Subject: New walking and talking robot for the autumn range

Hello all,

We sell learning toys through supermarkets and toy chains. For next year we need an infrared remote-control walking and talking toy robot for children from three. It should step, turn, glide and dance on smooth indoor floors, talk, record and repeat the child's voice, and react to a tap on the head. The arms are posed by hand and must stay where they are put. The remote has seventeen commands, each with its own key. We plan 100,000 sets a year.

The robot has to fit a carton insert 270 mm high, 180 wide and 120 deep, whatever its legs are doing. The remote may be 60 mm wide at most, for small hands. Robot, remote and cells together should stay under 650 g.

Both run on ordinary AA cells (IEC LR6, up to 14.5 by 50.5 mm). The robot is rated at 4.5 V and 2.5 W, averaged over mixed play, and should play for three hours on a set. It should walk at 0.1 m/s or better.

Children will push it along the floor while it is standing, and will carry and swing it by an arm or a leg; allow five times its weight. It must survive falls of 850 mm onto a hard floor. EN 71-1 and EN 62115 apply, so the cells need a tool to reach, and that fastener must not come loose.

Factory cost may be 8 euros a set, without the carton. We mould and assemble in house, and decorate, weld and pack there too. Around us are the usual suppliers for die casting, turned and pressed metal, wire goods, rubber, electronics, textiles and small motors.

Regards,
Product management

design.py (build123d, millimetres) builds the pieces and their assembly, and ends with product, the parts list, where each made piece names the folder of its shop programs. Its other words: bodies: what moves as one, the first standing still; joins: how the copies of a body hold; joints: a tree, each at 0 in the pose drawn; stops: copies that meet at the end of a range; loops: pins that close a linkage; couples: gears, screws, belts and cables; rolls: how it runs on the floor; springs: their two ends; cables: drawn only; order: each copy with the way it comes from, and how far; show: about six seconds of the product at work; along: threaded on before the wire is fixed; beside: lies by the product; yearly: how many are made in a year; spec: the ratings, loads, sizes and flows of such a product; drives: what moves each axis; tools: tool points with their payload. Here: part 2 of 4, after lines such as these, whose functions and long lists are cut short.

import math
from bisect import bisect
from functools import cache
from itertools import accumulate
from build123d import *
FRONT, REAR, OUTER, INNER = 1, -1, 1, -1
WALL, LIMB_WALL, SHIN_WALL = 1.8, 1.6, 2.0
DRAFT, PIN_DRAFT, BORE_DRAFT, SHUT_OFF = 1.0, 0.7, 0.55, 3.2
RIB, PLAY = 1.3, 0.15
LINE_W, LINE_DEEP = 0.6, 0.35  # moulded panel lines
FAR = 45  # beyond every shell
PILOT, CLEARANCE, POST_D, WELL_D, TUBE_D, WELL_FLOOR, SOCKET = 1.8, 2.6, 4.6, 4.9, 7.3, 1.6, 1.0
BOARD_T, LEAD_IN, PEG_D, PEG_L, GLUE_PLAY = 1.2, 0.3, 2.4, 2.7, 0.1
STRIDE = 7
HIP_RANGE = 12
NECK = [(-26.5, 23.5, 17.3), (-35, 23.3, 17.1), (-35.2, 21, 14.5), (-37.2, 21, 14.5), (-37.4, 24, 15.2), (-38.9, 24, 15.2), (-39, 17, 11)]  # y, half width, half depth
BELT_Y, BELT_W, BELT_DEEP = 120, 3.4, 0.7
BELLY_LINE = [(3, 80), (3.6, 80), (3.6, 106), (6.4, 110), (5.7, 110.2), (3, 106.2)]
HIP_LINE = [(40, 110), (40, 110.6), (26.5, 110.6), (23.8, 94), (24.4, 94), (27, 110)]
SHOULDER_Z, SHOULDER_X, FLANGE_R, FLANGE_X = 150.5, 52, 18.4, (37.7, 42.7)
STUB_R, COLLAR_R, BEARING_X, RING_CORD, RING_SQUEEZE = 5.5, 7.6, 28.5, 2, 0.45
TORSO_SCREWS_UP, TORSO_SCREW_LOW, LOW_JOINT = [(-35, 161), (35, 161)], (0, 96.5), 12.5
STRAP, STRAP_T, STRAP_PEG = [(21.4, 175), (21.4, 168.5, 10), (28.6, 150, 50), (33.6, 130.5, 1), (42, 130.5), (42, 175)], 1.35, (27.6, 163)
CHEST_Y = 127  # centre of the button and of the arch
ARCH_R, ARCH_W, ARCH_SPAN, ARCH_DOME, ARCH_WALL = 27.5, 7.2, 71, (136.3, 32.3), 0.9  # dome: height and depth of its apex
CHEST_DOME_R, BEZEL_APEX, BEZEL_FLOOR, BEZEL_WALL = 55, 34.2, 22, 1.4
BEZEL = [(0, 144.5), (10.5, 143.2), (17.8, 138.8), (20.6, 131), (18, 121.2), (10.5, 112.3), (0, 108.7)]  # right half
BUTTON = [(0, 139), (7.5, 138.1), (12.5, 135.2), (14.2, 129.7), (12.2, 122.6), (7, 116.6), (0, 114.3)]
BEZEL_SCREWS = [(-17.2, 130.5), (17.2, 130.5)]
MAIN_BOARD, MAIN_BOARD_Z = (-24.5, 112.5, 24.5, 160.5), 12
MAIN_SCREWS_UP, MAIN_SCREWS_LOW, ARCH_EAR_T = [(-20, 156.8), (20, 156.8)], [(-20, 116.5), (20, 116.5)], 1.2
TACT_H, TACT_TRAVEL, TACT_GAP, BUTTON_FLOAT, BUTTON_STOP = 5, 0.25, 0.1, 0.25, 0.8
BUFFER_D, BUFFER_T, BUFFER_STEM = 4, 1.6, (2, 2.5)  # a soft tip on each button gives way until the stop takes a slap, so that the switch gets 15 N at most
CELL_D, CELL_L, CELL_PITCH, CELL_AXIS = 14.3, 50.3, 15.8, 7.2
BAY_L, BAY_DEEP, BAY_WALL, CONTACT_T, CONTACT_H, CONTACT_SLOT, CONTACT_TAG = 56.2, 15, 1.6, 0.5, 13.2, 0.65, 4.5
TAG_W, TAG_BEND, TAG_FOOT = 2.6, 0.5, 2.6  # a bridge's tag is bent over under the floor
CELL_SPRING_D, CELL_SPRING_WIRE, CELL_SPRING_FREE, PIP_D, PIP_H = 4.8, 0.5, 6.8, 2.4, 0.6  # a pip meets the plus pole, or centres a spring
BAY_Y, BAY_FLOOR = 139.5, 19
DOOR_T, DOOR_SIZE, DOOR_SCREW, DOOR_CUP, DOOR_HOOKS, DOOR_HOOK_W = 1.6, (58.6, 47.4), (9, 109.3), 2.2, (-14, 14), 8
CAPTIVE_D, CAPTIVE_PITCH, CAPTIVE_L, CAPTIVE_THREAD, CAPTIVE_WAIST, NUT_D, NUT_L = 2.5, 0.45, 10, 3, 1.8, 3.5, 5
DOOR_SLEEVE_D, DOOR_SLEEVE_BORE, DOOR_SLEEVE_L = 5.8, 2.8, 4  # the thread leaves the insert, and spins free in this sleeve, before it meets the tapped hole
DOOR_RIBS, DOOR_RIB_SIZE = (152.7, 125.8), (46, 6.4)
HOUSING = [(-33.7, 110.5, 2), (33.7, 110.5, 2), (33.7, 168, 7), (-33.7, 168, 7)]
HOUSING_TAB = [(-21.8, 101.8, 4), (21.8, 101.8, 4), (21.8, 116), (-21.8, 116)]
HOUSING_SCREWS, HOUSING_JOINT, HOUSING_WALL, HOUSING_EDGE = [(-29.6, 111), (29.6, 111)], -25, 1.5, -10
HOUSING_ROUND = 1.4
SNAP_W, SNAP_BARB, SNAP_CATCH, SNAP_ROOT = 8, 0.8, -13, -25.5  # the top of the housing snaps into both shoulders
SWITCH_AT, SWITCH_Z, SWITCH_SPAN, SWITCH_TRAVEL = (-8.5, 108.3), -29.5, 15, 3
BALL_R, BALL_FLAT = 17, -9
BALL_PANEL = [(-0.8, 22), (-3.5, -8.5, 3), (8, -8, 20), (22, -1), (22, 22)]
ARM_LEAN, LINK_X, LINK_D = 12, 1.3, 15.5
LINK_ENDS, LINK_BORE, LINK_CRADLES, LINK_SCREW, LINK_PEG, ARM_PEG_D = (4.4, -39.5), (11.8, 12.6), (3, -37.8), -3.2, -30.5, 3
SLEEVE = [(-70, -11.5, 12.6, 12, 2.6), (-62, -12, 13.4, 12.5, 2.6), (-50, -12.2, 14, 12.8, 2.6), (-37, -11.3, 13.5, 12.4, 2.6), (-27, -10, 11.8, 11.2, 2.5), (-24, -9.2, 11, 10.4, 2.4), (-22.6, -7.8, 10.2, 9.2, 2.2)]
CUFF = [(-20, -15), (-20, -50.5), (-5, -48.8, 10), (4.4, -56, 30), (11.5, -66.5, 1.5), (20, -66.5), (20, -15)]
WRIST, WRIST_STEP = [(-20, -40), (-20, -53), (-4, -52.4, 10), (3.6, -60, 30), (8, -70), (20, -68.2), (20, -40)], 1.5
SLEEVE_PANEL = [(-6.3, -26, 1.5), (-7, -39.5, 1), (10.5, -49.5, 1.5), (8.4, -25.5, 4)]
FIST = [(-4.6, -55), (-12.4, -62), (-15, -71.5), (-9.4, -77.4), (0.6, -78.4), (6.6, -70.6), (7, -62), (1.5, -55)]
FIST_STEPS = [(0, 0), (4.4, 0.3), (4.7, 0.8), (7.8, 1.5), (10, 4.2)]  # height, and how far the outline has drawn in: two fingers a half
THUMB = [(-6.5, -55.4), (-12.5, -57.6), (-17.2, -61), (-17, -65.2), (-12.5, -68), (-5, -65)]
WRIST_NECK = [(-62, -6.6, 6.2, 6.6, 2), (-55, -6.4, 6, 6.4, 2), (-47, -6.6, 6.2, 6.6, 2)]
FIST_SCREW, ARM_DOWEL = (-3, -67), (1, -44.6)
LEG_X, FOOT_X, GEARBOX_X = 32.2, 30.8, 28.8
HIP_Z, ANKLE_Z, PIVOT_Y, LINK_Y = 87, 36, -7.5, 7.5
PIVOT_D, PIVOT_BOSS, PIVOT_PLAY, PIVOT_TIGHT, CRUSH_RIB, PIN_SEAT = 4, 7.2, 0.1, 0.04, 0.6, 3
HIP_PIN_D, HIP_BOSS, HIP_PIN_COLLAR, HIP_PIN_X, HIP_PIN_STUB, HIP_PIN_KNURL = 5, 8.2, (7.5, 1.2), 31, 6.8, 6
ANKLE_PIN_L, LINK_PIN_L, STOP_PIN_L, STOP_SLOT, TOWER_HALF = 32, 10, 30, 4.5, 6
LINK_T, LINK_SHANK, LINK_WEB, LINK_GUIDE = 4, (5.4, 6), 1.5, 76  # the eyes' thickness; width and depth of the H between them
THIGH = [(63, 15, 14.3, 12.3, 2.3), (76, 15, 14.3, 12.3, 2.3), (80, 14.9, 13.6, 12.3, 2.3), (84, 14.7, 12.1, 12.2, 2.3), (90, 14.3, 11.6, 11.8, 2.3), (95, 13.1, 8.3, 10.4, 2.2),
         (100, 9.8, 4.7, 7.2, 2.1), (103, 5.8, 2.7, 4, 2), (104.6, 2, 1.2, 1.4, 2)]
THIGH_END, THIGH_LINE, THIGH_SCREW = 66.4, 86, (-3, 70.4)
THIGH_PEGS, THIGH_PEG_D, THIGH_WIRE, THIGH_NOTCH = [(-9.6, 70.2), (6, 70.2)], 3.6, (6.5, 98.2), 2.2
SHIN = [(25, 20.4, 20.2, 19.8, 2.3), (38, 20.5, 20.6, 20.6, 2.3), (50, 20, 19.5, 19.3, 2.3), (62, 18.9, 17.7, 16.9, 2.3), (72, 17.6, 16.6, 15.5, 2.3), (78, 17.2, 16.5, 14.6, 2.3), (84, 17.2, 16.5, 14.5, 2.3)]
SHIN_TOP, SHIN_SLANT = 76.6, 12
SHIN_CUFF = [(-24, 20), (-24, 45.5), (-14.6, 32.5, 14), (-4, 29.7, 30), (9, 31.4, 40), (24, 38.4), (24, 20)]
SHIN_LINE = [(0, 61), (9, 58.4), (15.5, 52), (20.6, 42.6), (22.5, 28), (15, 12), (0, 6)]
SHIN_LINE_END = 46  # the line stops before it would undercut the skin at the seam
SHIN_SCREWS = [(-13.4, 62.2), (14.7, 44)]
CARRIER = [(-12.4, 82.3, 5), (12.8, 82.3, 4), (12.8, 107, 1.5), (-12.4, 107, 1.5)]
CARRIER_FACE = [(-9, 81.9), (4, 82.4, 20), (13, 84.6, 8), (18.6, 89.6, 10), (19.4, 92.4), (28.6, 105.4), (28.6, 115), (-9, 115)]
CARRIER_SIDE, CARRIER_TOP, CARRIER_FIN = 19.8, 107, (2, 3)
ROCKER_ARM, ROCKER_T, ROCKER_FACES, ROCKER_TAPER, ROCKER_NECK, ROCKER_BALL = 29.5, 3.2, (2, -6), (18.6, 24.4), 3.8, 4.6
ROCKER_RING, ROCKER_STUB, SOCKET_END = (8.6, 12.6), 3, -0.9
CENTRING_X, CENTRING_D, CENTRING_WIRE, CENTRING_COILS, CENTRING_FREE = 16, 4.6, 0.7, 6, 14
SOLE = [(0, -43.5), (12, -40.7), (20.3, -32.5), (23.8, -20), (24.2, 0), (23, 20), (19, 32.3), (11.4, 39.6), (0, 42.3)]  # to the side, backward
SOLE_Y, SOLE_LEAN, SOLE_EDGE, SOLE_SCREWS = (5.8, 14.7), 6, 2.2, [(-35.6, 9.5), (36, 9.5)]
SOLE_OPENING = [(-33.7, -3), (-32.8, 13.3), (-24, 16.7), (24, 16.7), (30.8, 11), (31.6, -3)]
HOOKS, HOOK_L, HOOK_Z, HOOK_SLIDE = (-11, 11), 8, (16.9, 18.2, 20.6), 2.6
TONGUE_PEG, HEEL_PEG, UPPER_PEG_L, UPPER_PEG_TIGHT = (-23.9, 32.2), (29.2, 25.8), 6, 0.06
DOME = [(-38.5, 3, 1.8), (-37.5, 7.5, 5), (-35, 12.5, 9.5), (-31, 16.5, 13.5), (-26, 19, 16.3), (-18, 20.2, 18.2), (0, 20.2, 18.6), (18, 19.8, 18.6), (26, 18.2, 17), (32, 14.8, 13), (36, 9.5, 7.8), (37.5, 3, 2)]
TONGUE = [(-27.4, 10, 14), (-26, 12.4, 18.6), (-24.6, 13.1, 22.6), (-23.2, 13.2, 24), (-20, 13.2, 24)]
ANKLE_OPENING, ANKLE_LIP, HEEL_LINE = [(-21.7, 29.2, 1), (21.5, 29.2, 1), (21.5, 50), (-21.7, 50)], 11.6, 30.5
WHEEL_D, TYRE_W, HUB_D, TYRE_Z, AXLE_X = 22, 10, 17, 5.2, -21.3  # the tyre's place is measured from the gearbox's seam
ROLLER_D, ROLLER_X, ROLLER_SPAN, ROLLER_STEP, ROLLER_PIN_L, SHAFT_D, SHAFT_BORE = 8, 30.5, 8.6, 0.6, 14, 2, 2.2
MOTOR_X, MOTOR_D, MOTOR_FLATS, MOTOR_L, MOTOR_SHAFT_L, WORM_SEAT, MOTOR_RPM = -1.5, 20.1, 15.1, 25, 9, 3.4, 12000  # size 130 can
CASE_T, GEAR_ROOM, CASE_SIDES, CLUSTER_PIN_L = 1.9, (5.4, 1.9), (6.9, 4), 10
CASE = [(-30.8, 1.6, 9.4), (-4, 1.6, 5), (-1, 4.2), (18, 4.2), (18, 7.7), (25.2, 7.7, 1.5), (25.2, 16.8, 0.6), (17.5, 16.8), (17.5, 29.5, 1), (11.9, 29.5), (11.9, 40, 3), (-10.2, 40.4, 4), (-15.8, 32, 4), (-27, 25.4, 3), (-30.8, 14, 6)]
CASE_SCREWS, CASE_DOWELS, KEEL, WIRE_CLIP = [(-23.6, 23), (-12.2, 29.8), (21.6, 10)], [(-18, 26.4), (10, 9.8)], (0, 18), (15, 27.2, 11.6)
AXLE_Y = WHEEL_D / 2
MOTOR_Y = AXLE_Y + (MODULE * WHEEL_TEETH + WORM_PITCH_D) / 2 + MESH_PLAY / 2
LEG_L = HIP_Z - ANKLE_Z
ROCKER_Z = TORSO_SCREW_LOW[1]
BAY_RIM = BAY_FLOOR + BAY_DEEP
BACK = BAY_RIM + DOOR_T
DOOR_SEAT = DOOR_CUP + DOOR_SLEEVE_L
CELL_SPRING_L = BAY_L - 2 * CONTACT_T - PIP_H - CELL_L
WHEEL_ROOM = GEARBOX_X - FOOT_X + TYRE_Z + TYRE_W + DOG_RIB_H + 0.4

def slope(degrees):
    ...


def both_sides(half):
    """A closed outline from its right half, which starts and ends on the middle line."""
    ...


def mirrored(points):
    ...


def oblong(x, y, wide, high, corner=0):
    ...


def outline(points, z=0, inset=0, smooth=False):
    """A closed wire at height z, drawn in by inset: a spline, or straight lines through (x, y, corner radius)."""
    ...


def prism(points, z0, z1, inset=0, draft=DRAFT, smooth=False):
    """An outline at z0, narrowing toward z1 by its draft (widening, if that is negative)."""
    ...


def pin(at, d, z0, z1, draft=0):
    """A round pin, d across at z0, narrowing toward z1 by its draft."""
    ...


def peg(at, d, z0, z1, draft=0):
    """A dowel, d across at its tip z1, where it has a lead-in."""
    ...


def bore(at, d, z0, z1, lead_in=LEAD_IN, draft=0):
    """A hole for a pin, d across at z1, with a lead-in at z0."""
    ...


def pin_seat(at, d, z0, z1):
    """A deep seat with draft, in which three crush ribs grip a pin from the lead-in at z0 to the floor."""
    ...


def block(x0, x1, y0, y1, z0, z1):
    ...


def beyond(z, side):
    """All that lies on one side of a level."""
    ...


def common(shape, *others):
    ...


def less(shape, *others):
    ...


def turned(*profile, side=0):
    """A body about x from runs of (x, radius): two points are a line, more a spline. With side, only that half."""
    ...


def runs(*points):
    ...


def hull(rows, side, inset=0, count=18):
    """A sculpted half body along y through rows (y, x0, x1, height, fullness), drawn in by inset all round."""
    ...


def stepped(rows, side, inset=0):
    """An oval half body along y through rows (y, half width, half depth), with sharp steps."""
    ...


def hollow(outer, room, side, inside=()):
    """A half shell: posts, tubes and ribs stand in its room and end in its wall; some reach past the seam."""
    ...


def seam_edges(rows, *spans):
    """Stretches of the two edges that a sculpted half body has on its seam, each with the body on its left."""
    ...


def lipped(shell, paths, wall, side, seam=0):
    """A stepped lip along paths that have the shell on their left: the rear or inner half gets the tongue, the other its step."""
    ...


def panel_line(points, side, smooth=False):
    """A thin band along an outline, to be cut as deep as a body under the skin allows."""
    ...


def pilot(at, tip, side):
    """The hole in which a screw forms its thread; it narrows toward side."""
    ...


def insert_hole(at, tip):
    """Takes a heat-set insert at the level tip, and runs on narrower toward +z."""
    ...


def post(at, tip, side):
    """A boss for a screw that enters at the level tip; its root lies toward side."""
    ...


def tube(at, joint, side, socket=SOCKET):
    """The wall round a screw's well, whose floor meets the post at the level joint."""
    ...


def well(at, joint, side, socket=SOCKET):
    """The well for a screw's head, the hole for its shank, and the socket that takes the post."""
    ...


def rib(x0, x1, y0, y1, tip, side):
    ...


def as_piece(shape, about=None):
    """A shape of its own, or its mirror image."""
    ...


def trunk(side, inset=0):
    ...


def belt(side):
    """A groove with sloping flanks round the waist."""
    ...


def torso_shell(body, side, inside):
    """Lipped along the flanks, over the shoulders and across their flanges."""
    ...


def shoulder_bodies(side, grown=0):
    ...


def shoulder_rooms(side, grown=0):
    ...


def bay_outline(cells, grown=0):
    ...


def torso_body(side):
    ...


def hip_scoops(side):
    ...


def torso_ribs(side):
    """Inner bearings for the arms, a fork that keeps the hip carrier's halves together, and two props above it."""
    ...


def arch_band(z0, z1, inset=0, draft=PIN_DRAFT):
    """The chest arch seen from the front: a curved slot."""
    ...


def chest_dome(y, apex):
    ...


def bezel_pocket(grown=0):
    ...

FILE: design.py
def make_torso_front():
    inside = [post(at, -SOCKET, FRONT) for at in TORSO_SCREWS_UP] + [post(TORSO_SCREW_LOW, LOW_JOINT, FRONT)]
    inside += [post(at, MAIN_BOARD_Z + ARCH_EAR_T, FRONT) for at in MAIN_SCREWS_UP] + [post(at, MAIN_BOARD_Z, FRONT) for at in MAIN_SCREWS_LOW]
    inside += [bezel_pocket(WELL_FLOOR), *torso_ribs(FRONT)]
    lines = [prism(points, 2, FAR, draft=0) for line in (BELLY_LINE, HIP_LINE) for points in (line, mirrored(line))]
    with BuildPart() as shell:
        add(torso_shell(torso_body(FRONT), FRONT, inside))
        add(belt(FRONT), mode=Mode.SUBTRACT)
        add([less(line, trunk(FRONT, 0.5)) for line in lines], mode=Mode.SUBTRACT)
        add(hip_scoops(FRONT), mode=Mode.SUBTRACT)
        add([bezel_pocket(), arch_band(MAIN_BOARD_Z, FAR, -PLAY, -PIN_DRAFT / 2)], mode=Mode.SUBTRACT)
        holes = [pin((0, CHEST_Y), POST_D + 0.5, MAIN_BOARD_Z, FAR), *[pin(at, CLEARANCE, MAIN_BOARD_Z, FAR) for at in BEZEL_SCREWS]]
        add(holes + [pin((k * STRAP_PEG[0], STRAP_PEG[1]), PEG_D + 0.2, 9, FAR) for k in (-1, 1)], mode=Mode.SUBTRACT)
    return shell.part


def contact_rows(cells):
    """Each contact of a bay: its end, and the cells that it meets. The first cell's plus points to -x."""
    groups = [(-1, [0])] + [(1 if k % 2 == 0 else -1, [k, k + 1]) for k in range(cells - 1)] + [(1 if cells % 2 else -1, [cells - 1])]
    return [(end, [((cells - 1) / 2 - k) * CELL_PITCH for k in some]) for end, some in groups]


def cell_bay(cells):
    """The hollow for cells along x, floor at z = 0, with dividers, slots for the contacts and holes for their tags."""
    face = BAY_L / 2 - CONTACT_SLOT
    with BuildPart() as bay:
        add(prism(bay_outline(cells), 0, BAY_DEEP + 3, draft=-PIN_DRAFT))
        add([prism(oblong(0, (k - cells / 2) * CELL_PITCH, BAY_L - 16, 1.4), -0.2, CELL_AXIS, draft=BORE_DRAFT) for k in range(1, cells)], mode=Mode.SUBTRACT)
        edges = {(end, round(y, 2)) for end, ys in contact_rows(cells) for y in (ys[0] + CELL_PITCH / 2, ys[-1] - CELL_PITCH / 2)}
        for end, y in sorted(edges):
            tee = [(face - 1.13, -2), (face, -2), (face, -0.6), (face + 2, -0.6), (face + 2, 0.6), (face, 0.6), (face, 2), (face - 1.13, 2)]
            add(prism([(end * u, y + v) for u, v in tee], -0.2, CELL_AXIS, draft=BORE_DRAFT), mode=Mode.SUBTRACT)
        add([block(end * (BAY_L / 2 - 1.1), end * BAY_L / 2, y - TAG_W / 2 - 0.3, y + TAG_W / 2 + 0.3, 0.01, -3.5) for end, y in ((end, sum(ys) / len(ys)) for end, ys in contact_rows(cells))])
    return bay.part


BAY_PLACE = Pos(0, BAY_Y, -BAY_FLOOR) * Rot(180, 0, 0)
SWITCH_SCREWS = [(SWITCH_AT[0] + k * SWITCH_SPAN / 2, SWITCH_AT[1]) for k in (-1, 1)]


def make_torso_rear():
    inside = [tube(at, -SOCKET, REAR) for at in TORSO_SCREWS_UP] + [tube(TORSO_SCREW_LOW, LOW_JOINT, REAR), *torso_ribs(REAR)]
    seats = [(at, HOUSING_JOINT) for at in HOUSING_SCREWS] + [(at, SWITCH_Z) for at in SWITCH_SCREWS]
    holes = [pilot(at, tip, FRONT) for at, tip in seats] + [insert_hole(DOOR_SCREW, DOOR_SEAT - BAY_RIM)]
    with BuildPart() as body:
        add(torso_body(REAR))
        add([pin(at, POST_D, tip, -6, -PIN_DRAFT) for at, tip in seats] + [pin(DOOR_SCREW, 2 * NUT_D, DOOR_SEAT - BAY_RIM, -6, -PIN_DRAFT)])
        add([less(hole, trunk(REAR, 0.5), beyond(-5, FRONT)) for hole in holes], mode=Mode.SUBTRACT)
    with BuildPart() as shell:
        add(torso_shell(body.part, REAR, inside))
        add([common(belt(REAR), prism(oblong(k * 38, BELT_Y, 12, 2 * BELT_W), 1, -20, 0.2, -DRAFT)) for k in (-1, 1)], mode=Mode.SUBTRACT)
        add([prism(oblong(k * (HOUSING[1][0] - HOUSING_WALL / 2 - SNAP_BARB / 2), SHOULDER_Z, HOUSING_WALL + SNAP_BARB + 0.2, SNAP_W + 0.3), HOUSING_EDGE - 1, -20, draft=-DRAFT) for k in (-1, 1)], mode=Mode.SUBTRACT)  # for the housing's snaps
        add(hip_scoops(REAR), mode=Mode.SUBTRACT)
        add(BAY_PLACE * cell_bay(3), mode=Mode.SUBTRACT)
        add([block(x - DOOR_HOOK_W / 2 - 0.9, x + DOOR_HOOK_W / 2 + 0.9, BAY_Y + 20, 170, 2.6 - BAY_RIM, -FAR) for x in DOOR_HOOKS], mode=Mode.SUBTRACT)  # room for the door's hooks
        add([hole for at in TORSO_SCREWS_UP for hole in well(at, -SOCKET, REAR)] + well(TORSO_SCREW_LOW, LOW_JOINT, REAR), mode=Mode.SUBTRACT)
        add(prism(oblong(*SWITCH_AT, 7.8, 4, 1), -12, -FAR, draft=-DRAFT), mode=Mode.SUBTRACT)  # for the switch's wires
    return shell.part


@cache
def make_shoulder_trim_left():
    with BuildPart() as trim:
        add(hollow(common(trunk(FRONT, -STRAP_T), prism(STRAP, -1, FAR)), trunk(FRONT, -0.05), FRONT, [pin(STRAP_PEG, PEG_D, 11, FAR)]))
        add([shoulder_bodies(FRONT, PLAY)[0], stepped([(y, *NECK[0][1:]) for y in (164, 176)], FRONT, -PLAY)], mode=Mode.SUBTRACT)
    return trim.part


def make_shoulder_trim_right():
    return as_piece(make_shoulder_trim_left(), Plane.YZ)


def make_chest_arch():
    y, apex = ARCH_DOME
    with BuildPart() as arch:
        add(common(arch_band(MAIN_BOARD_Z, FAR), chest_dome(y, apex)))
        fillet(arch.faces().filter_by(GeomType.SPHERE)[0].edges(), 2)
        for x, high in MAIN_SCREWS_UP:  # ears under the board's upper screws
            with BuildSketch(Plane.XY.offset(MAIN_BOARD_Z)):
                with Locations(Pos(x, high) * Rot(0, 0, math.degrees(math.atan2(high - CHEST_Y, x)))):
                    Circle(3)
                    Rectangle(6, 6, align=(Align.MAX, Align.CENTER))
                    Circle(CLEARANCE / 2, mode=Mode.SUBTRACT)
            extrude(amount=ARCH_EAR_T)
        add(common(arch_band(MAIN_BOARD_Z - 1, FAR, ARCH_WALL), chest_dome(y, apex - 1.7)), mode=Mode.SUBTRACT)
    return arch.part


def chest_plate(half, z0, inset, apex):
    return common(prism(both_sides(half), z0, FAR, inset, 1.2 * DRAFT, True), chest_dome(CHEST_Y, apex))


def make_button_bezel():
    with BuildPart() as bezel:
        add(chest_plate(BEZEL, BEZEL_FLOOR, 0, BEZEL_APEX))
        fillet(bezel.faces().filter_by(GeomType.SPHERE)[0].edges(), 1.6)
        add(less(chest_plate(BEZEL, BEZEL_FLOOR - 1, BEZEL_WALL, BEZEL_APEX - 1.7), *[post(at, BEZEL_FLOOR, FRONT) for at in BEZEL_SCREWS]), mode=Mode.SUBTRACT)
        add(prism(both_sides(BUTTON), BEZEL_FLOOR + 3, FAR, -0.25, -PIN_DRAFT, True), mode=Mode.SUBTRACT)
    return bezel.part


def make_record_button():
    rim, tip = BEZEL_FLOOR + BUTTON_STOP, MAIN_BOARD_Z + TACT_H + TACT_GAP + BUFFER_T  # the rim stops a hard push
    with BuildPart() as button:
        add(chest_plate(BUTTON, rim, 0, BEZEL_APEX - 0.2))
        fillet(button.faces().filter_by(GeomType.SPHERE)[0].edges(), 0.6)
        add(common(chest_plate(BUTTON, rim, -1.1, BEZEL_APEX - 1.7 - BUTTON_FLOAT), prism(oblong(0, CHEST_Y, 9, 40), rim - 1, FAR)))  # shoulders under the bezel
        add(chest_plate(BUTTON, rim - 1, 1.3, BEZEL_APEX - 1.8), mode=Mode.SUBTRACT)
        add(common(post((0, CHEST_Y), tip, FRONT), chest_dome(CHEST_Y, BEZEL_APEX - 1)))
    return button.part


def make_switch_buffer():
    d, long = BUFFER_STEM
    return lathed((BUFFER_D / 2 - 0.2, 0), (BUFFER_D / 2, BUFFER_T), (d / 2, BUFFER_T), (d / 2 - 0.05, BUFFER_T + long - LEAD_IN), (d / 2 - LEAD_IN, BUFFER_T + long))


def housing_body(inset):
    """The box, the tab under it and two screw columns, rounded at the back."""
    bodies = [prism(points, HOUSING_EDGE + bool(inset), inset - BACK, inset, PIN_DRAFT) for points in (HOUSING, HOUSING_TAB)]
    bodies += [pin(at, TUBE_D + 1.4 - 2 * inset, HOUSING_EDGE + bool(inset), inset - BACK, PIN_DRAFT) for at in HOUSING_SCREWS]
    with BuildPart() as body:
        add([one if inset else one.fillet(HOUSING_ROUND - 0.5 * (k > 1), one.faces().sort_by(Axis.Z)[0].edges()) for k, one in enumerate(bodies)])
    return body.part


def housing_snap():
    """The side wall runs on as a barbed tab. Two ribs behind it bear on the cell bay, so that a squeeze doesn't undo it."""
    side, tip, bay = HOUSING[1][0], HOUSING_EDGE - 0.9, BAY_L / 2 + BAY_WALL + PLAY
    across = lambda points, half: Pos(0, SHOULDER_Z) * Rot(90, 0, 0) * prism(points, -half, half, draft=0)
    tab = across([(side - HOUSING_WALL - 0.01, tip), (side - 0.4, tip), (side - 0.03, tip - 0.8), (side - 0.1, -17), (side - HOUSING_WALL - 0.08, -17)], SNAP_W / 2)
    barb = across([(side - 0.4, tip), (side + SNAP_BARB, SNAP_CATCH), (side + SNAP_BARB, -17), (side - 0.4, -17)], SNAP_W / 2)
    ribs = [prism(oblong((bay + side - 1) / 2, SHOULDER_Z + k * SNAP_W / 2, side - 1 - bay, RIB), SNAP_ROOT, 1 - BACK, draft=-BORE_DRAFT) for k in (-1, 1)]
    return [tab, common(barb, shoulder_rooms(REAR, -0.06)[0]), *ribs]


def door_tab(at, toward, z0, z1, grown=0):
    """The tongue that carries a door's screw, reaching to the level toward in y."""
    x, y = at
    half = TUBE_D / 2 + 0.3
    return prism([(x - half, toward), (x - half, y - half, half - 0.2), (x + half, y - half, half - 0.2), (x + half, toward)], z0, z1, -grown, 0)


def make_battery_housing():
    with BuildPart() as housing:
        add(housing_body(0))
        add(less(housing_body(HOUSING_WALL), *[tube(at, HOUSING_JOINT, REAR, 0) for at in HOUSING_SCREWS]), mode=Mode.SUBTRACT)
        add(trunk(REAR, -PLAY), mode=Mode.SUBTRACT)
        add(shoulder_bodies(REAR, PLAY), mode=Mode.SUBTRACT)
        add([one for half in housing_snap() for one in (half, half.mirror(Plane.YZ))])
        add([hole for at in HOUSING_SCREWS for hole in well(at, HOUSING_JOINT, REAR, 20)], mode=Mode.SUBTRACT)
        add([prism(oblong(0, BAY_Y, DOOR_SIZE[0] + 0.4, DOOR_SIZE[1], 1.5), 1 - BAY_RIM, -FAR, -0.2, -DRAFT), door_tab(DOOR_SCREW, BAY_Y, 1 - BAY_RIM, -FAR, 0.25)], mode=Mode.SUBTRACT)
        add(prism(oblong(*SWITCH_AT, 6.8 + SWITCH_TRAVEL, 6.4, 3.1), 1 - BAY_RIM, -FAR, draft=0), mode=Mode.SUBTRACT)
    return housing.part


def door(size, screw, hooks):
    """A battery door about its middle, inside at z = 0 and outside toward -z: hooks at the top, a sunk captive screw at the bottom."""
    top = size[1] / 2
    with BuildPart() as lid:
        add([prism(oblong(0, 0, *size, 1.5), 0, -DOOR_T, draft=0), door_tab(screw, 0, 0, -DOOR_T)])
        add([block(x - DOOR_HOOK_W / 2, x + DOOR_HOOK_W / 2, top - 3, top + 1.6, 0, 1.3) for x in hooks])
        add([pin(screw, TUBE_D, 0, DOOR_CUP, DRAFT), pin(screw, DOOR_SLEEVE_D, DOOR_CUP, DOOR_SEAT, DRAFT)])
        add(pin(screw, DOOR_SLEEVE_BORE, DOOR_CUP, FAR, -BORE_DRAFT), mode=Mode.SUBTRACT)
        add([pin(screw, WELL_D, DOOR_CUP - WELL_FLOOR, -FAR, -PIN_DRAFT), pin(screw, CAPTIVE_D, -1, FAR)], mode=Mode.SUBTRACT)
    return lid.part


def make_battery_door():
    with BuildPart() as lid:
        add(door(DOOR_SIZE, (DOOR_SCREW[0], DOOR_SCREW[1] - BAY_Y), DOOR_HOOKS))
        add([prism(oblong(0, y - BAY_Y, *DOOR_RIB_SIZE, 3.1), -DOOR_T, -DOOR_T - 0.7, draft=30) for y in DOOR_RIBS])
        add([prism(oblong(k * (BAY_L / 2 - 0.7), -1, 1, 2 * CELL_PITCH + 6), 0, BAY_DEEP - CONTACT_H - 0.1) for k in (-1, 1)])  # these keep the contacts down in their slots
    return lid.part


def make_switch_slider():
    with BuildPart() as slider:
        with BuildSketch():
            SlotOverall(13.4, 8.4)
        extrude(amount=1.1)
        add(pin((0, 0), 6, 1.1, 5.6, 2))
        fillet(slider.edges().group_by(Axis.Z)[-1], 1.2)
        add(block(-1.55, 1.55, -1.55, 1.55, -1, 3), mode=Mode.SUBTRACT)  # takes the switch's lever
    return slider.part


TAG_STRAIGHT, TAG_ARC = WALL + 0.02 - TAG_BEND, math.pi / 2 * (TAG_BEND + CONTACT_T / 2)


def contact_outline(cells):
    half = cells * CELL_PITCH / 2 - 0.75
    long = CONTACT_TAG if cells == 1 else TAG_STRAIGHT + TAG_ARC + TAG_FOOT
    tag = [(-TAG_W / 2, 0), (-TAG_W / 2, -long, 1), (TAG_W / 2, -long, 1), (TAG_W / 2, 0)]
    return [(-half, 0, 0.5), *tag, (half, 0, 0.5), (half, CONTACT_H, 1), (-half, CONTACT_H, 1)]


CONTACT_HOLE, CONTACT_HOLE_D = (0, 1.4 - CONTACT_TAG), 1


def contact_pips(cells):
    return [((k - (cells - 1) / 2) * CELL_PITCH, CELL_AXIS) for k in range(cells)]


def contact_plate(cells):
    with BuildPart() as plate:
        extrude(Face(outline(contact_outline(cells))), CONTACT_T, dir=(0, 0, 1))
        for z, mode in ((CONTACT_T, Mode.ADD), (0, Mode.SUBTRACT)):
            add([pin(at, PIP_D + 2 * PIP_H, z, z + PIP_H, 45) for at in contact_pips(cells)], mode=mode)
    return plate.part


def make_end_contact():
    with BuildPart() as contact:
        add(contact_plate(1))
        with Locations(CONTACT_HOLE):
            Hole(CONTACT_HOLE_D / 2)
    return contact.part


def make_bridge_contact():
    """Its tag passes the bay's floor, and is bent over after fitting."""
    blank, axis = contact_plate(2), Axis((0, -TAG_STRAIGHT, CONTACT_T + TAG_BEND), (-1, 0, 0))
    with BuildPart() as contact:
        add(less(blank, block(-FAR, FAR, -TAG_STRAIGHT, -FAR, -1, 2)))
        revolve(contact.faces().sort_by(Axis.Y)[0], axis, 90)
        add((Pos(0, TAG_ARC) * common(blank, block(-FAR, FAR, -TAG_STRAIGHT - TAG_ARC, -FAR, -1, 2))).rotate(axis, 90))
    return contact.part


def coil(d, wire, length):
    with BuildPart() as spring:
        with BuildSketch():
            Circle(d / 2)
            Circle(d / 2 - wire, mode=Mode.SUBTRACT)
        extrude(amount=length)
    return spring.part


def make_cell_spring():
    return coil(CELL_SPRING_D, CELL_SPRING_WIRE, CELL_SPRING_L)


# ---- Arms ----

FOREARM_PLACE = Rot(0, 0, ARM_LEAN)
BALL_SCREW = tuple(Vector(LINK_X, LINK_SCREW).rotate(Axis.Z, ARM_LEAN))[:2]


def ball_body(side, inset=0):
    """The ball with its stub, whose collar stands behind the torso's inner bearing."""
    collar = BEARING_X - RING_CORD + RING_SQUEEZE - SHOULDER_X
    thrust = FLANGE_X[1] - SHOULDER_X
    if inset:
        stub = [(collar - 3, STUB_R - inset), (BALL_FLAT + inset - 0.1, STUB_R - inset)]
    else:
        stub = [(collar - 1.7, 2), (collar - 1.6, COLLAR_R), (collar - 0.05, COLLAR_R), (collar, STUB_R), (thrust, STUB_R), (thrust + 0.05, STUB_R + 2), (BALL_FLAT - 0.1, STUB_R + 2.6)]
    with BuildPart() as ball:
        add(turned(*runs(*stub), [(BALL_FLAT + inset + 0.15, BALL_R - 5), (0, BALL_R - 5)], side=side) if not inset else turned(*runs(*stub, (0, STUB_R - inset)), side=side))
        add(common(Rot(0, 90, 0) * Rot(0, 0, 90 - 90 * side) * Solid.make_sphere(BALL_R - inset), turned(*runs((BALL_FLAT + inset - 0.1, 1), (BALL_FLAT + inset + 0.3, 20), (30, 20)), side=side)))
    return ball.part


def link_room(side, y0, y1, grown=0):
    return FOREARM_PLACE * Pos(LINK_X, 0) * Rot(0, 0, 90) * turned([(y0, LINK_D / 2 + 0.04 + grown), (y1, LINK_D / 2 + 0.04 + grown)], side=side)


def link_cradle(y, side, start=-20):
    return less(FOREARM_PLACE * rib(start, 20, y - RIB / 2 + 0.1, y + RIB / 2 - 0.1, 0, side), link_room(side, y - 3, y + 3))


def link_peg(side):
    tip, root = (pin((LINK_X, LINK_PEG), d, side * (LINK_D / 2 + z), side * FAR, -PIN_DRAFT) for d, z in ((ARM_PEG_D - 0.15, -2.6), (ARM_PEG_D + 1.4, 0.1)))
    return tip + root


def ball_half(side):
    room = ball_body(side, LIMB_WALL) + link_room(side, -BALL_R - 2, -8)
    inside = [post(BALL_SCREW, -SOCKET, FRONT) if side == FRONT else tube(BALL_SCREW, -SOCKET, REAR), link_cradle(LINK_CRADLES[0], side, BALL_FLAT + 0.6)]
    seam = [tuple(Vector(BALL_R, 0).rotate(Axis.Z, degrees))[:2] for degrees in range(-36, 115, 15)]
    with BuildPart() as half:
        add(lipped(hollow(ball_body(side), room, side, inside), [seam], LIMB_WALL, side))
        add(less(panel_line(BALL_PANEL, side), ball_body(side, LINE_DEEP), beyond(side, -side)), mode=Mode.SUBTRACT)
        if side == REAR:
            add(well(BALL_SCREW, -SOCKET, REAR), mode=Mode.SUBTRACT)
    return half.part


@cache
def make_shoulder_ball_front_left():
    return ball_half(FRONT)


@cache
def make_shoulder_ball_rear_left():
    return ball_half(REAR)


def make_shoulder_ball_front_right():
    return as_piece(make_shoulder_ball_front_left(), Plane.YZ)


def make_shoulder_ball_rear_right():
    return as_piece(make_shoulder_ball_rear_left(), Plane.YZ)


def make_upper_arm_link():
    """A tube along y, with cross holes for the post and the tube of the ball's screw and for the forearm's pegs."""
    top, bottom = LINK_ENDS
    r, line = LINK_D / 2, -19.6
    with BuildPart() as link:
        with BuildSketch():
            with BuildLine():
                Polyline((LINK_BORE[0] / 2, top), (r - 0.3, top), (r, top - 0.3), (r, line + 0.4), (r - 0.3, line), (r, line - 0.4), (r, bottom + 0.3), (r - 0.3, bottom), (LINK_BORE[1] / 2, bottom), close=True)
            make_face()
        revolve(axis=Axis.Y)
        add([pin((0, LINK_PEG), ARM_PEG_D, -FAR, FAR), pin((0, LINK_SCREW), POST_D + 0.3, 0, FAR), pin((0, LINK_SCREW), TUBE_D + 0.3, 0, -FAR)], mode=Mode.SUBTRACT)
    return link.part


def faceted(points, steps, side, inset):
    top = steps[-1][0] - inset
    levels = [(z, drawn) for z, drawn in steps[:-1] if z < top - 1] + [(top, steps[-1][1] - inset / 2)]
    return Solid.make_loft([outline(points, side * z, drawn + inset) for z, drawn in levels], ruled=True)


def forearm_body(side, inset=0):
    """Sleeve, wrist, fist and thumb."""
    with BuildPart() as body:
        add(common(hull(SLEEVE, side, inset, 12), prism(CUFF, -side, side * FAR, inset)))
        add(common(hull(SLEEVE, side, inset + WRIST_STEP, 12), prism(WRIST, -side, side * FAR, inset)))
        add(hull(WRIST_NECK, side, inset, 4))
        add(faceted(FIST, FIST_STEPS if not inset else [FIST_STEPS[0], *FIST_STEPS[3:]], side, inset))
        add(faceted(THUMB, [(0, 0), (5.2, 0.4), (7.4, 2)], side, inset))
    return body.part


def forearm_half(side):
    room = forearm_body(side, LIMB_WALL) + FOREARM_PLACE.inverse() * link_room(side, -28, -15)
    inside = [link_peg(side), FOREARM_PLACE.inverse() * link_cradle(LINK_CRADLES[1], side)]
    if side == FRONT:
        inside += [post(FIST_SCREW, -SOCKET, FRONT), less(pin(ARM_DOWEL, ARM_PEG_D + 2.2, 0, FAR, -PIN_DRAFT), pin(ARM_DOWEL, ARM_PEG_D + GLUE_PLAY, -1, 3.4), pin(ARM_DOWEL, ARM_PEG_D - 0.3, 0, FAR + 1, BORE_DRAFT))]
    else:
        inside += [tube(FIST_SCREW, -SOCKET, REAR), peg(ARM_DOWEL, ARM_PEG_D, -1, 3), pin(ARM_DOWEL, ARM_PEG_D + 0.2, -0.1, -FAR, -PIN_DRAFT)]
    with BuildPart() as half:
        add(lipped(hollow(forearm_body(side), room, side, inside), seam_edges(SLEEVE, (-46, -28)), LIMB_WALL, side))
        add(less(panel_line(SLEEVE_PANEL, side), hull(SLEEVE, side, LINE_DEEP, 12), beyond(side, -side)), mode=Mode.SUBTRACT)
        if side == REAR:
            add(well(FIST_SCREW, -SOCKET, REAR), mode=Mode.SUBTRACT)
    return half.part


@cache
def make_forearm_front_left():
    return forearm_half(FRONT)


@cache
def make_forearm_rear_left():
    return forearm_half(REAR)


def make_forearm_front_right():
    return as_piece(make_forearm_front_left(), Plane.YZ)


def make_forearm_rear_right():
    return as_piece(make_forearm_rear_left(), Plane.YZ)


# ---- Hips and legs ----

HIP, HIP_LINK, ANKLE, ANKLE_LINK = (PIVOT_Y, HIP_Z), (LINK_Y, HIP_Z), (PIVOT_Y, ANKLE_Z), (LINK_Y, ANKLE_Z)
# The rocker stands over the hip pins, with each ball in a socket of its thigh
ROCKER_LEVER = ROCKER_Z - HIP_Z
ROCKER_SOCKET = oblong(PIVOT_Y, ROCKER_Z + 0.1, ROCKER_BALL + 0.12, ROCKER_BALL + 0.8, 2)
ROCKER_TURN, ROCKER_RANGE = (math.degrees(math.asin(ROCKER_LEVER * slope(swing) / ROCKER_ARM)) for swing in (STRIDE, HIP_RANGE))


def limb_rows(rows, side):
    return [(y, -deep, deep, outer if side > 0 else inner, full) for y, deep, inner, outer, full in rows]


@cache
def limb(rows, side, inset=0):
    return hull(limb_rows(rows, side), side, inset)


def swung(at, degrees):
    """Where a point lies after turning about the hip."""
    v = Vector(at[0] - HIP[0], at[1] - HIP[1]).rotate(Axis.Z, degrees)
    return HIP[0] + v.X, HIP[1] + v.Y


def stop_slot():
    """The link's upper pin swings in this slot, whose ends stop the leg."""
    with BuildSketch(Plane.XY.offset(1)) as slot:
        with BuildLine() as path:
            ThreePointArc(*[swung(HIP_LINK, -degrees) for degrees in (0.85 - HIP_RANGE, 0, HIP_RANGE - 0.85)])
        SlotArc(path.line.edge(), STOP_SLOT)
    return Solid.extrude(slot.sketch.face(), (0, 0, -FAR))


def wire_notch(grown=0):
    """Open to the seam, so that the motor's wires are laid in with their plug on."""
    x, y = THIGH_WIRE
    half = THIGH_NOTCH / 2
    return prism([(x - half, y - half, half - 0.1), (x + half, y - half, half - 0.1), (x + half, 110), (x - half, 110)], 1, -FAR, -grown, -BORE_DRAFT)


def thigh_half(side):
    """Each half has a bearing on the hip pin, with the pin's collar between them, and a rib that guides the link."""
    hub = HIP_PIN_X - LEG_X + (HIP_PIN_COLLAR[1] + PLAY if side == OUTER else -PLAY)
    thrust = CARRIER_SIDE + PLAY - LEG_X
    guide = GEARBOX_X - LEG_X + side * (LINK_SHANK[1] / 2 + 0.25) + 0.15 * (side == OUTER)
    waist = hub + HIP_PIN_STUB - 1 if side == OUTER else thrust + 2.5  # the bores are closest here, so that the bearings stand far apart
    bearing = [bore(HIP, HIP_PIN_D + PIVOT_PLAY, hub, waist, draft=BORE_DRAFT), pin(HIP, HIP_PIN_D + PIVOT_PLAY, waist, side * (FAR + 1), BORE_DRAFT * (side == OUTER))]
    inside = [less(pin(HIP, HIP_BOSS, hub, side * FAR, -PIN_DRAFT), *bearing), rib(LINK_Y - 2.7, 16, LINK_GUIDE - RIB / 2, LINK_GUIDE + RIB / 2, guide, side)]
    inside += [rib(-16, PIVOT_Y - HIP_BOSS / 2 + 0.5, HIP_Z - RIB / 2, HIP_Z + RIB / 2, hub + side * 1.5, side)]
    inside += [post(THIGH_SCREW, -SOCKET, OUTER)] if side == OUTER else [tube(THIGH_SCREW, -SOCKET, INNER), prism(ROCKER_SOCKET, SOCKET_END, -FAR, -1.2, -PIN_DRAFT)]
    edges = seam_edges(limb_rows(THIGH, OUTER), (THIGH_END + 1.6, THIGH_LINE - 1.2), (THIGH_LINE + 1.2, 99))
    with BuildPart() as half:
        add(lipped(hollow(limb(tuple(THIGH), side), limb(tuple(THIGH), side, LIMB_WALL), side, inside), edges, LIMB_WALL, side))
        add(prism(oblong(0, THIGH_END - 10, 60, 20), -side, side * FAR, draft=-PIN_DRAFT), mode=Mode.SUBTRACT)
        add(less(block(-FAR, FAR, THIGH_LINE - LINE_W / 2, THIGH_LINE + LINE_W / 2, -side, side * FAR), limb(tuple(THIGH), side, LINE_DEEP)), mode=Mode.SUBTRACT)
        add([pin(at, THIGH_PEG_D - PIVOT_TIGHT, side * 5.5, side * FAR) for at in THIGH_PEGS], mode=Mode.SUBTRACT)
        if side == INNER:
            add(less(pin(HIP, HIP_BOSS, thrust, -4, -PIN_DRAFT), limb(tuple(THIGH), side, LIMB_WALL / 2)))
            add([*bearing, stop_slot(), prism(ROCKER_SOCKET, SOCKET_END + 0.1, -FAR, 0, -BORE_DRAFT), wire_notch(), *well(THIGH_SCREW, -SOCKET, INNER)], mode=Mode.SUBTRACT)
    return half.part


def above_shin(drop=0):
    return Pos(0, SHIN_TOP - drop) * Rot(-SHIN_SLANT, 0, 0) * block(-FAR, FAR, 0, 30, -FAR, FAR)

def shin_half(side):
    hub = GEARBOX_X + side * (TOWER_HALF + 0.2) - LEG_X
    floor = side * (ANKLE_PIN_L / 2 + 0.2)
    inside = [less(pin(ANKLE, PIVOT_BOSS, hub, side * FAR, -PIN_DRAFT), pin_seat(ANKLE, PIVOT_D, hub, floor), pin(ANKLE, PIVOT_D - 1, floor - side, side * (FAR + 1), BORE_DRAFT))]
    inside += [peg(at, THIGH_PEG_D - PIVOT_TIGHT, side * FAR, side * (7 if at[0] < 0 else 8.6), BORE_DRAFT) for at in THIGH_PEGS]
    inside += [post(at, -SOCKET, OUTER) if side == OUTER else tube(at, -SOCKET, INNER) for at in SHIN_SCREWS]
    with BuildPart() as body:
        add(less(limb(tuple(SHIN), side), above_shin()))
        top = body.faces().filter_by(GeomType.PLANE).sort_by(Axis.Y)[-1]
        chamfer(top.edges().sort_by(SortBy.LENGTH)[-1], 1.1)
    with BuildPart() as half:
        add(lipped(hollow(body.part, limb(tuple(SHIN), side, SHIN_WALL), side, inside), seam_edges(limb_rows(SHIN, OUTER), (48.5, SHIN_TOP - 3)), SHIN_WALL, side))
        add(prism(SHIN_CUFF, -side, side * FAR, draft=-PIN_DRAFT), mode=Mode.SUBTRACT)
        add(less(panel_line(both_sides(SHIN_LINE), side, True), limb(tuple(SHIN), side, LINE_DEEP), block(-FAR, FAR, 0, SHIN_LINE_END, -60, 60)), mode=Mode.SUBTRACT)
        if side == INNER:
            add([hole for at in SHIN_SCREWS for hole in well(at, -SOCKET, INNER)], mode=Mode.SUBTRACT)
    return half.part


@cache
def make_thigh_outer_left():
    return thigh_half(OUTER)


@cache
def make_thigh_inner_left():
    return thigh_half(INNER)


def make_thigh_outer_right():
    return as_piece(make_thigh_outer_left(), Plane.XY)


def make_thigh_inner_right():
    return as_piece(make_thigh_inner_left(), Plane.XY)


@cache
def make_shin_outer_left():
    return shin_half(OUTER)


@cache
def make_shin_inner_left():
    return shin_half(INNER)


def make_shin_outer_right():
    return as_piece(make_shin_outer_left(), Plane.XY)


def make_shin_inner_right():
    return as_piece(make_shin_inner_left(), Plane.XY)


def make_leg_link():
    """An H in section; its flanges run down to the thickness of the eyes."""
    wide, deep = LINK_SHANK
    edge = [(LINK_T / 2 - 0.8, -1), (LINK_T / 2 - 0.2, -5), (deep / 2, -7.5), (deep / 2, 7.5 - LEG_L), (LINK_T / 2 - 0.2, 5 - LEG_L), (LINK_T / 2 - 0.8, 1 - LEG_L)]
    with BuildPart() as link:
        add([Rot(0, -90, 0) * prism(edge + mirrored(edge)[::-1], k * wide / 2, k * (wide / 2 - LINK_WEB), draft=0) for k in (-1, 1)])
        with Locations((0, -LEG_L / 2)):
            Box(wide - LINK_WEB, LEG_L, LINK_WEB)
        with Locations((0, 0), (0, -LEG_L)):
            add(lathed(*[(PIVOT_BOSS / 2 - rim, k * (LINK_T / 2 - 0.7 + rim)) for k, rim in ((-1, 0.7), (-1, 0), (1, 0), (1, 0.7))]))
        add([bore((0, y), PIVOT_D + PIVOT_PLAY, k * LINK_T / 2, 0) for y in (0, -LEG_L) for k in (-1, 1)], mode=Mode.SUBTRACT)
    return link.part


def carrier_body(inset=0):
    face = Rot(0, -90, 0) * prism(CARRIER_FACE, -FAR, FAR, inset, 0)
    return common(prism(CARRIER, 0, FAR, inset, PIN_DRAFT), face)


def carrier_bores(grown=0):
    """Half bores at the seam: the torso's screw tube passes one, and the rocker turns in the others. A groove lets its ball in."""
    along = lambda x0, x1, radius: turned([(x0, radius + grown), (x1, radius + grown)])
    tube_way, ring = along(-FAR, FAR, TUBE_D / 2 + 0.45), along(PIVOT_Y - ROCKER_FACES[0] - 0.6, PIVOT_Y - ROCKER_FACES[1] + 0.6, ROCKER_RING[1] / 2 + PLAY)
    groove = pin((PIVOT_Y - 1.3, ROCKER_Z), ROCKER_BALL + 0.3 + 2 * grown, -1, 14, BORE_DRAFT)
    return [groove, Pos(0, ROCKER_Z) * tube_way, Pos(0, ROCKER_Z) * ring, Pos(PIVOT_Y, 0) * Rot(0, 0, 90) * along(HIP_Z - 1, CARRIER_TOP + 0.6, ROCKER_STUB / 2 + 0.05)]


def carrier_window(grown=0):
    """For the rocker's arm and the motor's wires."""
    return prism([(-15, 93.8), (7.4, 93.8, 1), (7.4, 112), (-6.2, 112), (-6.2, 99.2, 1), (-15, 99.2)], 13.5 - grown, FAR, -grown, -SHUT_OFF)


CARRIER_DOWELS = [(2.2, 104), (10.2, 104)]
CARRIER_SEATS = [(HIP, HIP_PIN_D, HIP_BOSS, CARRIER_SIDE), (HIP_LINK, PIVOT_D, PIVOT_BOSS, CARRIER_SIDE - 1)]


def carrier_half(male):
    channel = CENTRING_D / 2 + 0.3
    inside = [pin(at, boss - 0.3, 0, FAR, -PIN_DRAFT) for at, _, boss, _ in CARRIER_SEATS]
    inside += [rib(PIVOT_Y + 2, LINK_Y - 2, HIP_Z + 0.8, HIP_Z + 0.8 + WALL, 0, OUTER)]  # ties the two seats together
    inside += [rib(LINK_Y - 2, 14, 80, HIP_Z + 1, 0, OUTER), rib(-14, PIVOT_Y + 2, 80, HIP_Z + 1, 0, OUTER)]
    inside += [rib(CENTRING_WALL - 2.4, 14, ROCKER_Z + k * channel, ROCKER_Z + k * (channel + 1), CENTRING_X - 4, OUTER) for k in (-1, 1)]  # the spring sits between these
    inside += [pin(at, PEG_D + (1.6 if male else 2.8), 0, FAR, -PIN_DRAFT) for at in CARRIER_DOWELS]
    inside += [peg(at, PEG_D, 1, -PEG_L) for at in CARRIER_DOWELS if male]
    with BuildPart() as body:
        add(carrier_body())
        add([pin(at, boss, end, 2, -BORE_DRAFT) for at, _, boss, end in CARRIER_SEATS])
        add(block(CARRIER[0][0] + 2, CARRIER[1][0] - 2, CARRIER_TOP - 1, CARRIER_TOP + CARRIER_FIN[1], 0, CARRIER_FIN[0]))
    with BuildPart() as half:
        add(hollow(body.part, carrier_body(LIMB_WALL), OUTER, inside))
        add([*carrier_bores(), carrier_window()], mode=Mode.SUBTRACT)
        add([pin_seat(at, d, end, PIN_SEAT) for at, d, _, end in CARRIER_SEATS], mode=Mode.SUBTRACT)
        add(pin(HIP_LINK, PIVOT_D - 1.6, -1, PIN_SEAT + 0.1, DRAFT), mode=Mode.SUBTRACT)  # a core hole
        for at in () if male else CARRIER_DOWELS:
            add([pin(at, PEG_D + GLUE_PLAY, -1, FAR), pin(at, PEG_D + 0.3, PEG_L, FAR, -BORE_DRAFT)], mode=Mode.SUBTRACT)
    return half.part


def make_hip_carrier_left():
    return carrier_half(True)


def make_hip_carrier_right():
    return as_piece(carrier_half(False), Plane.XY)


def make_rocker():
    """Along x; it turns on its upright stubs, round the torso's screw tube, and is deepest the way that the legs load it."""
    (hole, ring), (full, neck), (front, rear) = ROCKER_RING, ROCKER_TAPER, ROCKER_FACES
    plan = both_sides([(0, front), (full, front), (neck, ROCKER_NECK / 2 - 0.3), (neck, 0.3 - ROCKER_NECK / 2), (full, rear), (0, rear)])
    upright = lambda d, y0, y1: Rot(0, 0, 90) * turned([(y0, d / 2), (y1, d / 2)])
    with BuildPart() as rocker:
        add([common(prism(oblong(0, 0, 2 * ROCKER_ARM, ROCKER_T), 0, 2 * z), Rot(90, 0, 0) * prism(plan, -5, 5, draft=0)) for z in ROCKER_FACES])
        add([pin((0, 0), ring, 0, z, DRAFT) for z in ROCKER_FACES])
        add([turned(*runs((k * (neck - 3), ROCKER_NECK / 2), (k * ROCKER_ARM, ROCKER_NECK / 2))) for k in (-1, 1)])
        with Locations((-ROCKER_ARM, 0), (ROCKER_ARM, 0)):
            Sphere(ROCKER_BALL / 2, rotation=(0, 90, 0))
        add([upright(ROCKER_STUB - 0.04, -ROCKER_LEVER - 0.1, CARRIER_TOP - ROCKER_Z), upright(ROCKER_NECK, 0, CARRIER_TOP - LIMB_WALL - PLAY - ROCKER_Z)])
        add([pin((0, 0), hole, 0, 2 * z, -DRAFT) for z in ROCKER_FACES], mode=Mode.SUBTRACT)
        add([pin((k * CENTRING_X, 0), CENTRING_D - 2 * CENTRING_WIRE - 0.4, rear + 1, rear - 2.2, 2 * DRAFT) for k in (-1, 1)])  # the springs' spigots
    return rocker.part


CENTRING_WALL = CARRIER[1][0] - LIMB_WALL - CENTRING_X * slope(PIN_DRAFT)


def centring_length(hand):
    return round(CENTRING_WALL - PIVOT_Y + ROCKER_FACES[1] - hand * CENTRING_X * slope(ROCKER_TURN) - 0.12, 2)


def make_centring_spring_left():
    return coil(CENTRING_D, CENTRING_WIRE, centring_length(1))


def make_centring_spring_right():
    return coil(CENTRING_D, CENTRING_WIRE, centring_length(-1))


def hip_pin_profile():
    r, (collar, high), tail = HIP_PIN_D / 2, HIP_PIN_COLLAR, PIN_SEAT - HIP_PIN_X
    return [(r - LEAD_IN, tail), (r, tail + LEAD_IN), (r, 0), (collar / 2, 0), (collar / 2, high), (r, high), (r, high + HIP_PIN_STUB - LEAD_IN), (r - LEAD_IN, high + HIP_PIN_STUB)]


def make_hip_pin():
    """Its tail is knurled to hold in the carrier; the collar keeps the leg on, and the stub beyond it carries the outer thigh."""
    return lathed(*hip_pin_profile())


def upper_link_pin_profile():
    r = PIVOT_D / 2
    return [(r - LEAD_IN, 0), (r, LEAD_IN), (r, STOP_PIN_L - LEAD_IN), (r - LEAD_IN, STOP_PIN_L)]


def make_upper_link_pin():
    """Its tail is knurled to hold in the carrier."""
    return lathed(*upper_link_pin_profile())


# ---- Feet ----

SOLE_DRAFT = 0.6
UPWARD = Plane((0, 0, 0), x_dir=(0, 0, 1), z_dir=(0, 1, 0)).location  # lays a plan (to the side, backward) on the floor


def level(y, lean):
    """All above the height y at the seam; the face climbs outward by lean."""
    return Rot(0, -90, 0) * prism([(-40, y + 40 * slope(lean)), (0, y), (40, y + 40 * slope(lean)), (40, 80), (-40, 80)], -60, 60, draft=0)


def sole_body(side, inset=0):
    low, high = SOLE_Y
    with BuildPart() as body:
        add(less(common(UPWARD * prism(both_sides(SOLE), low - 1, high + 1, inset, SOLE_LEAN, True), level(low + inset, SOLE_DRAFT), beyond(0, side)), level(high - inset, -SOLE_DRAFT)))
        if inset < SOLE_EDGE - 1:
            top = body.faces().filter_by(lambda f: f.normal_at().Y > 0.99)[0]
            fillet(top.edges().filter_by(lambda e: abs(e.position_at(0.5).Z) > 1), SOLE_EDGE - inset)
    return body.part


def sole_windows(side, grown=0):
    """Openings at the seam: above for the gearbox and the upper's hooks, below for wheel, roller and the gearbox's keel."""
    low, high = SOLE_Y
    seam = GEARBOX_X - FOOT_X
    plan = [(side * z, x) for x, z in SOLE_OPENING]
    window = lambda x0, x1, z, y0=0, y1=low + 2.6: prism([(x0, y0), (x1, y0), (x1, y1), (x0, y1)], side * (z + grown), -side, -grown, -SHUT_OFF)
    cuts = [UPWARD * prism(plan, high - 2.6, high + 3, -grown, 0)]
    cuts += [window(x - HOOK_L / 2 - PLAY, x + HOOK_L / 2 + PLAY, HOOK_Z[1] + PLAY, high - 2.6, high + 3) for x in HOOKS]
    front, back = CASE[0][0] + 0.8, KEEL[0] - 0.1  # the floor meets the gearbox's round nose below its tip
    if side == OUTER:
        return cuts + [window(AXLE_X - WHEEL_D / 2 - 0.2, AXLE_X + WHEEL_D / 2 + 0.2, WHEEL_ROOM), window(front, back, seam + CASE_SIDES[1] + PLAY), window(ROLLER_X - ROLLER_D / 2 - 0.5, ROLLER_X + ROLLER_D / 2 + 0.5, ROLLER_SPAN + ROLLER_STEP)]
    return cuts + [window(front, back, CASE_SIDES[0] - seam + PLAY), window(back - 1, KEEL[1] + PLAY, CASE_T - seam + 0.1)]


ROLLER_AT = (ROLLER_X, ROLLER_D / 2)


def sole_edges():
    """The seam runs up the heel and down the toe, and along the top of each."""
    (low, high), toe, heel = SOLE_Y, SOLE[0][1], SOLE[-1][1]
    end = lambda x, y: (x - math.copysign(y - low + 1, x) * slope(SOLE_LEAN), y)
    return [[end(heel, low + 1.8), end(heel, high - 2.6)], [end(toe, high - 2.6), end(toe, low + 1.8)], [(heel - 3.6, high), (SOLE_OPENING[-1][0] + 0.8, high)], [(SOLE_OPENING[0][0] - 0.8, high), (toe + 3.6, high)]]


def sole_half(side):
    z0, z1 = (ROLLER_SPAN, ROLLER_SPAN + 4) if side == OUTER else (0, -4)  # the lug for the roller's pin
    inside = [post(at, -SOCKET, OUTER) if side == OUTER else tube(at, -SOCKET, INNER) for at in SOLE_SCREWS]
    if side == OUTER:  # a boss on a web catches the axle's end when the toy is leant on; it runs clear otherwise
        tip = WHEEL_ROOM + 0.1
        boss = pin((AXLE_X, AXLE_Y), POST_D + 0.8, tip, FAR, -PIN_DRAFT) + rib(AXLE_X - RIB / 2, AXLE_X + RIB / 2, SOLE_Y[0], AXLE_Y, tip, OUTER)
        inside.append(less(boss, pin((AXLE_X, AXLE_Y), SHAFT_D + 0.8, tip - 1, FAR + 1, BORE_DRAFT)))
    with BuildPart() as half:
        add(lipped(hollow(sole_body(side), sole_body(side, LIMB_WALL), side, inside), sole_edges(), LIMB_WALL, side))
        add([less(cut, *inside) for cut in sole_windows(side)], mode=Mode.SUBTRACT)
        add(prism([(ROLLER_X + k * 2.5, y, r) for k, y, r in ((-1, ROLLER_AT[1] - 2.5, 2.4), (1, ROLLER_AT[1] - 2.5, 2.4), (1, SOLE_Y[0] + 1, 0), (-1, SOLE_Y[0] + 1, 0))], z0 + ROLLER_STEP * (side == OUTER), z1))
        if side == OUTER:  # only a small face meets the roller, clear of its gate's stub
            add(pin(ROLLER_AT, 4.2, z0, z0 + 1))
        add(pin(ROLLER_AT, SHAFT_BORE, z0 - side, z1 - side * 1.2), mode=Mode.SUBTRACT)
        if side == INNER:
            add([hole for at in SOLE_SCREWS for hole in well(at, -SOCKET, INNER)], mode=Mode.SUBTRACT)
    return half.part


@cache
def make_foot_base_outer_left():
    return sole_half(OUTER)


@cache
def make_foot_base_inner_left():
    return sole_half(INNER)


def make_foot_base_outer_right():
    return as_piece(make_foot_base_outer_left(), Plane.XY)


def make_foot_base_inner_right():
    return as_piece(make_foot_base_inner_left(), Plane.XY)


def dome(rows, inset=0, full=2.35, count=20):
    return Pos(0, SOLE_Y[1] - 2) * UPWARD * hull([(x, -w - 0.2, w + 0.2, h + 2, full) for x, w, h in rows], 1, inset, count)


def ankle_opening():
    return prism(ANKLE_OPENING, -1, FAR, draft=-PIN_DRAFT)


def ankle_lip(grown=0):
    """Takes the feather edge off the side of the ankle opening."""
    (front, y, _), (back, *_) = ANKLE_OPENING[:2]
    return prism([(front + 0.3, y - 4), (back - 0.3, y - 4), (back - 0.3, y + 0.4), (front + 0.3, y + 0.4)], -1, ANKLE_LIP + grown)


def foot_upper_half(male):
    high = SOLE_Y[1]
    z0, z1, z2 = HOOK_Z
    under = high - LIMB_WALL - 0.35
    hook = Rot(0, -90, 0) * prism([(z0, under - 1.4), (z2, under - 1.3), (z2, under), (z1, under), (z1, high + 1), (z0, high + 1)], -HOOK_L / 2, HOOK_L / 2, draft=0)
    with BuildPart() as upper:
        add(common(dome(DOME) + dome(TONGUE, 0, 4, 8), beyond(0, OUTER), level(high + 0.02, -SOLE_DRAFT)))
        add([dome(DOME, LIMB_WALL), ankle_opening()], mode=Mode.SUBTRACT)
        add(less(block(HEEL_LINE, HEEL_LINE + LINE_W, 0, FAR, -1, FAR), dome(DOME, LINE_DEEP)), mode=Mode.SUBTRACT)
        add(ankle_lip(), mode=Mode.SUBTRACT)
        for x in HOOKS:
            add([Pos(x, 0) * hook, common(block(x - HOOK_L / 2, x + HOOK_L / 2, 0, FAR, z0, FAR), dome(DOME, LIMB_WALL / 2), level(high + 0.02, -SOLE_DRAFT))])
        add(common(pin(HEEL_PEG, PEG_D + (1.6 if male else 2.4), 0, FAR, -PIN_DRAFT), dome(DOME, LIMB_WALL / 2)))
        for at in (TONGUE_PEG, HEEL_PEG):
            if male:
                add(peg(at, PEG_D + UPPER_PEG_TIGHT, 1, -UPPER_PEG_L, BORE_DRAFT))
            else:
                add(bore(at, PEG_D, 0, UPPER_PEG_L + 0.5, draft=BORE_DRAFT), mode=Mode.SUBTRACT)
    return upper.part


def make_foot_upper_a():
    return foot_upper_half(True)


def make_foot_upper_b():
    return as_piece(foot_upper_half(False), Plane.XY)


def motor_section(x0, x1, grown, side):
    """A half of the motor's can, flats up and down, with draft."""
    r, flat = MOTOR_D / 2 + grown, MOTOR_FLATS / 2 + grown + 0.08
    return common(Pos(0, MOTOR_Y) * turned(*runs((x0, 1), (x0 + 0.15, r), (x1 - 0.15, r), (x1, 1)), side=side), prism(oblong(10, MOTOR_Y, 80, 2 * flat), 0, side * FAR, draft=PIN_DRAFT))
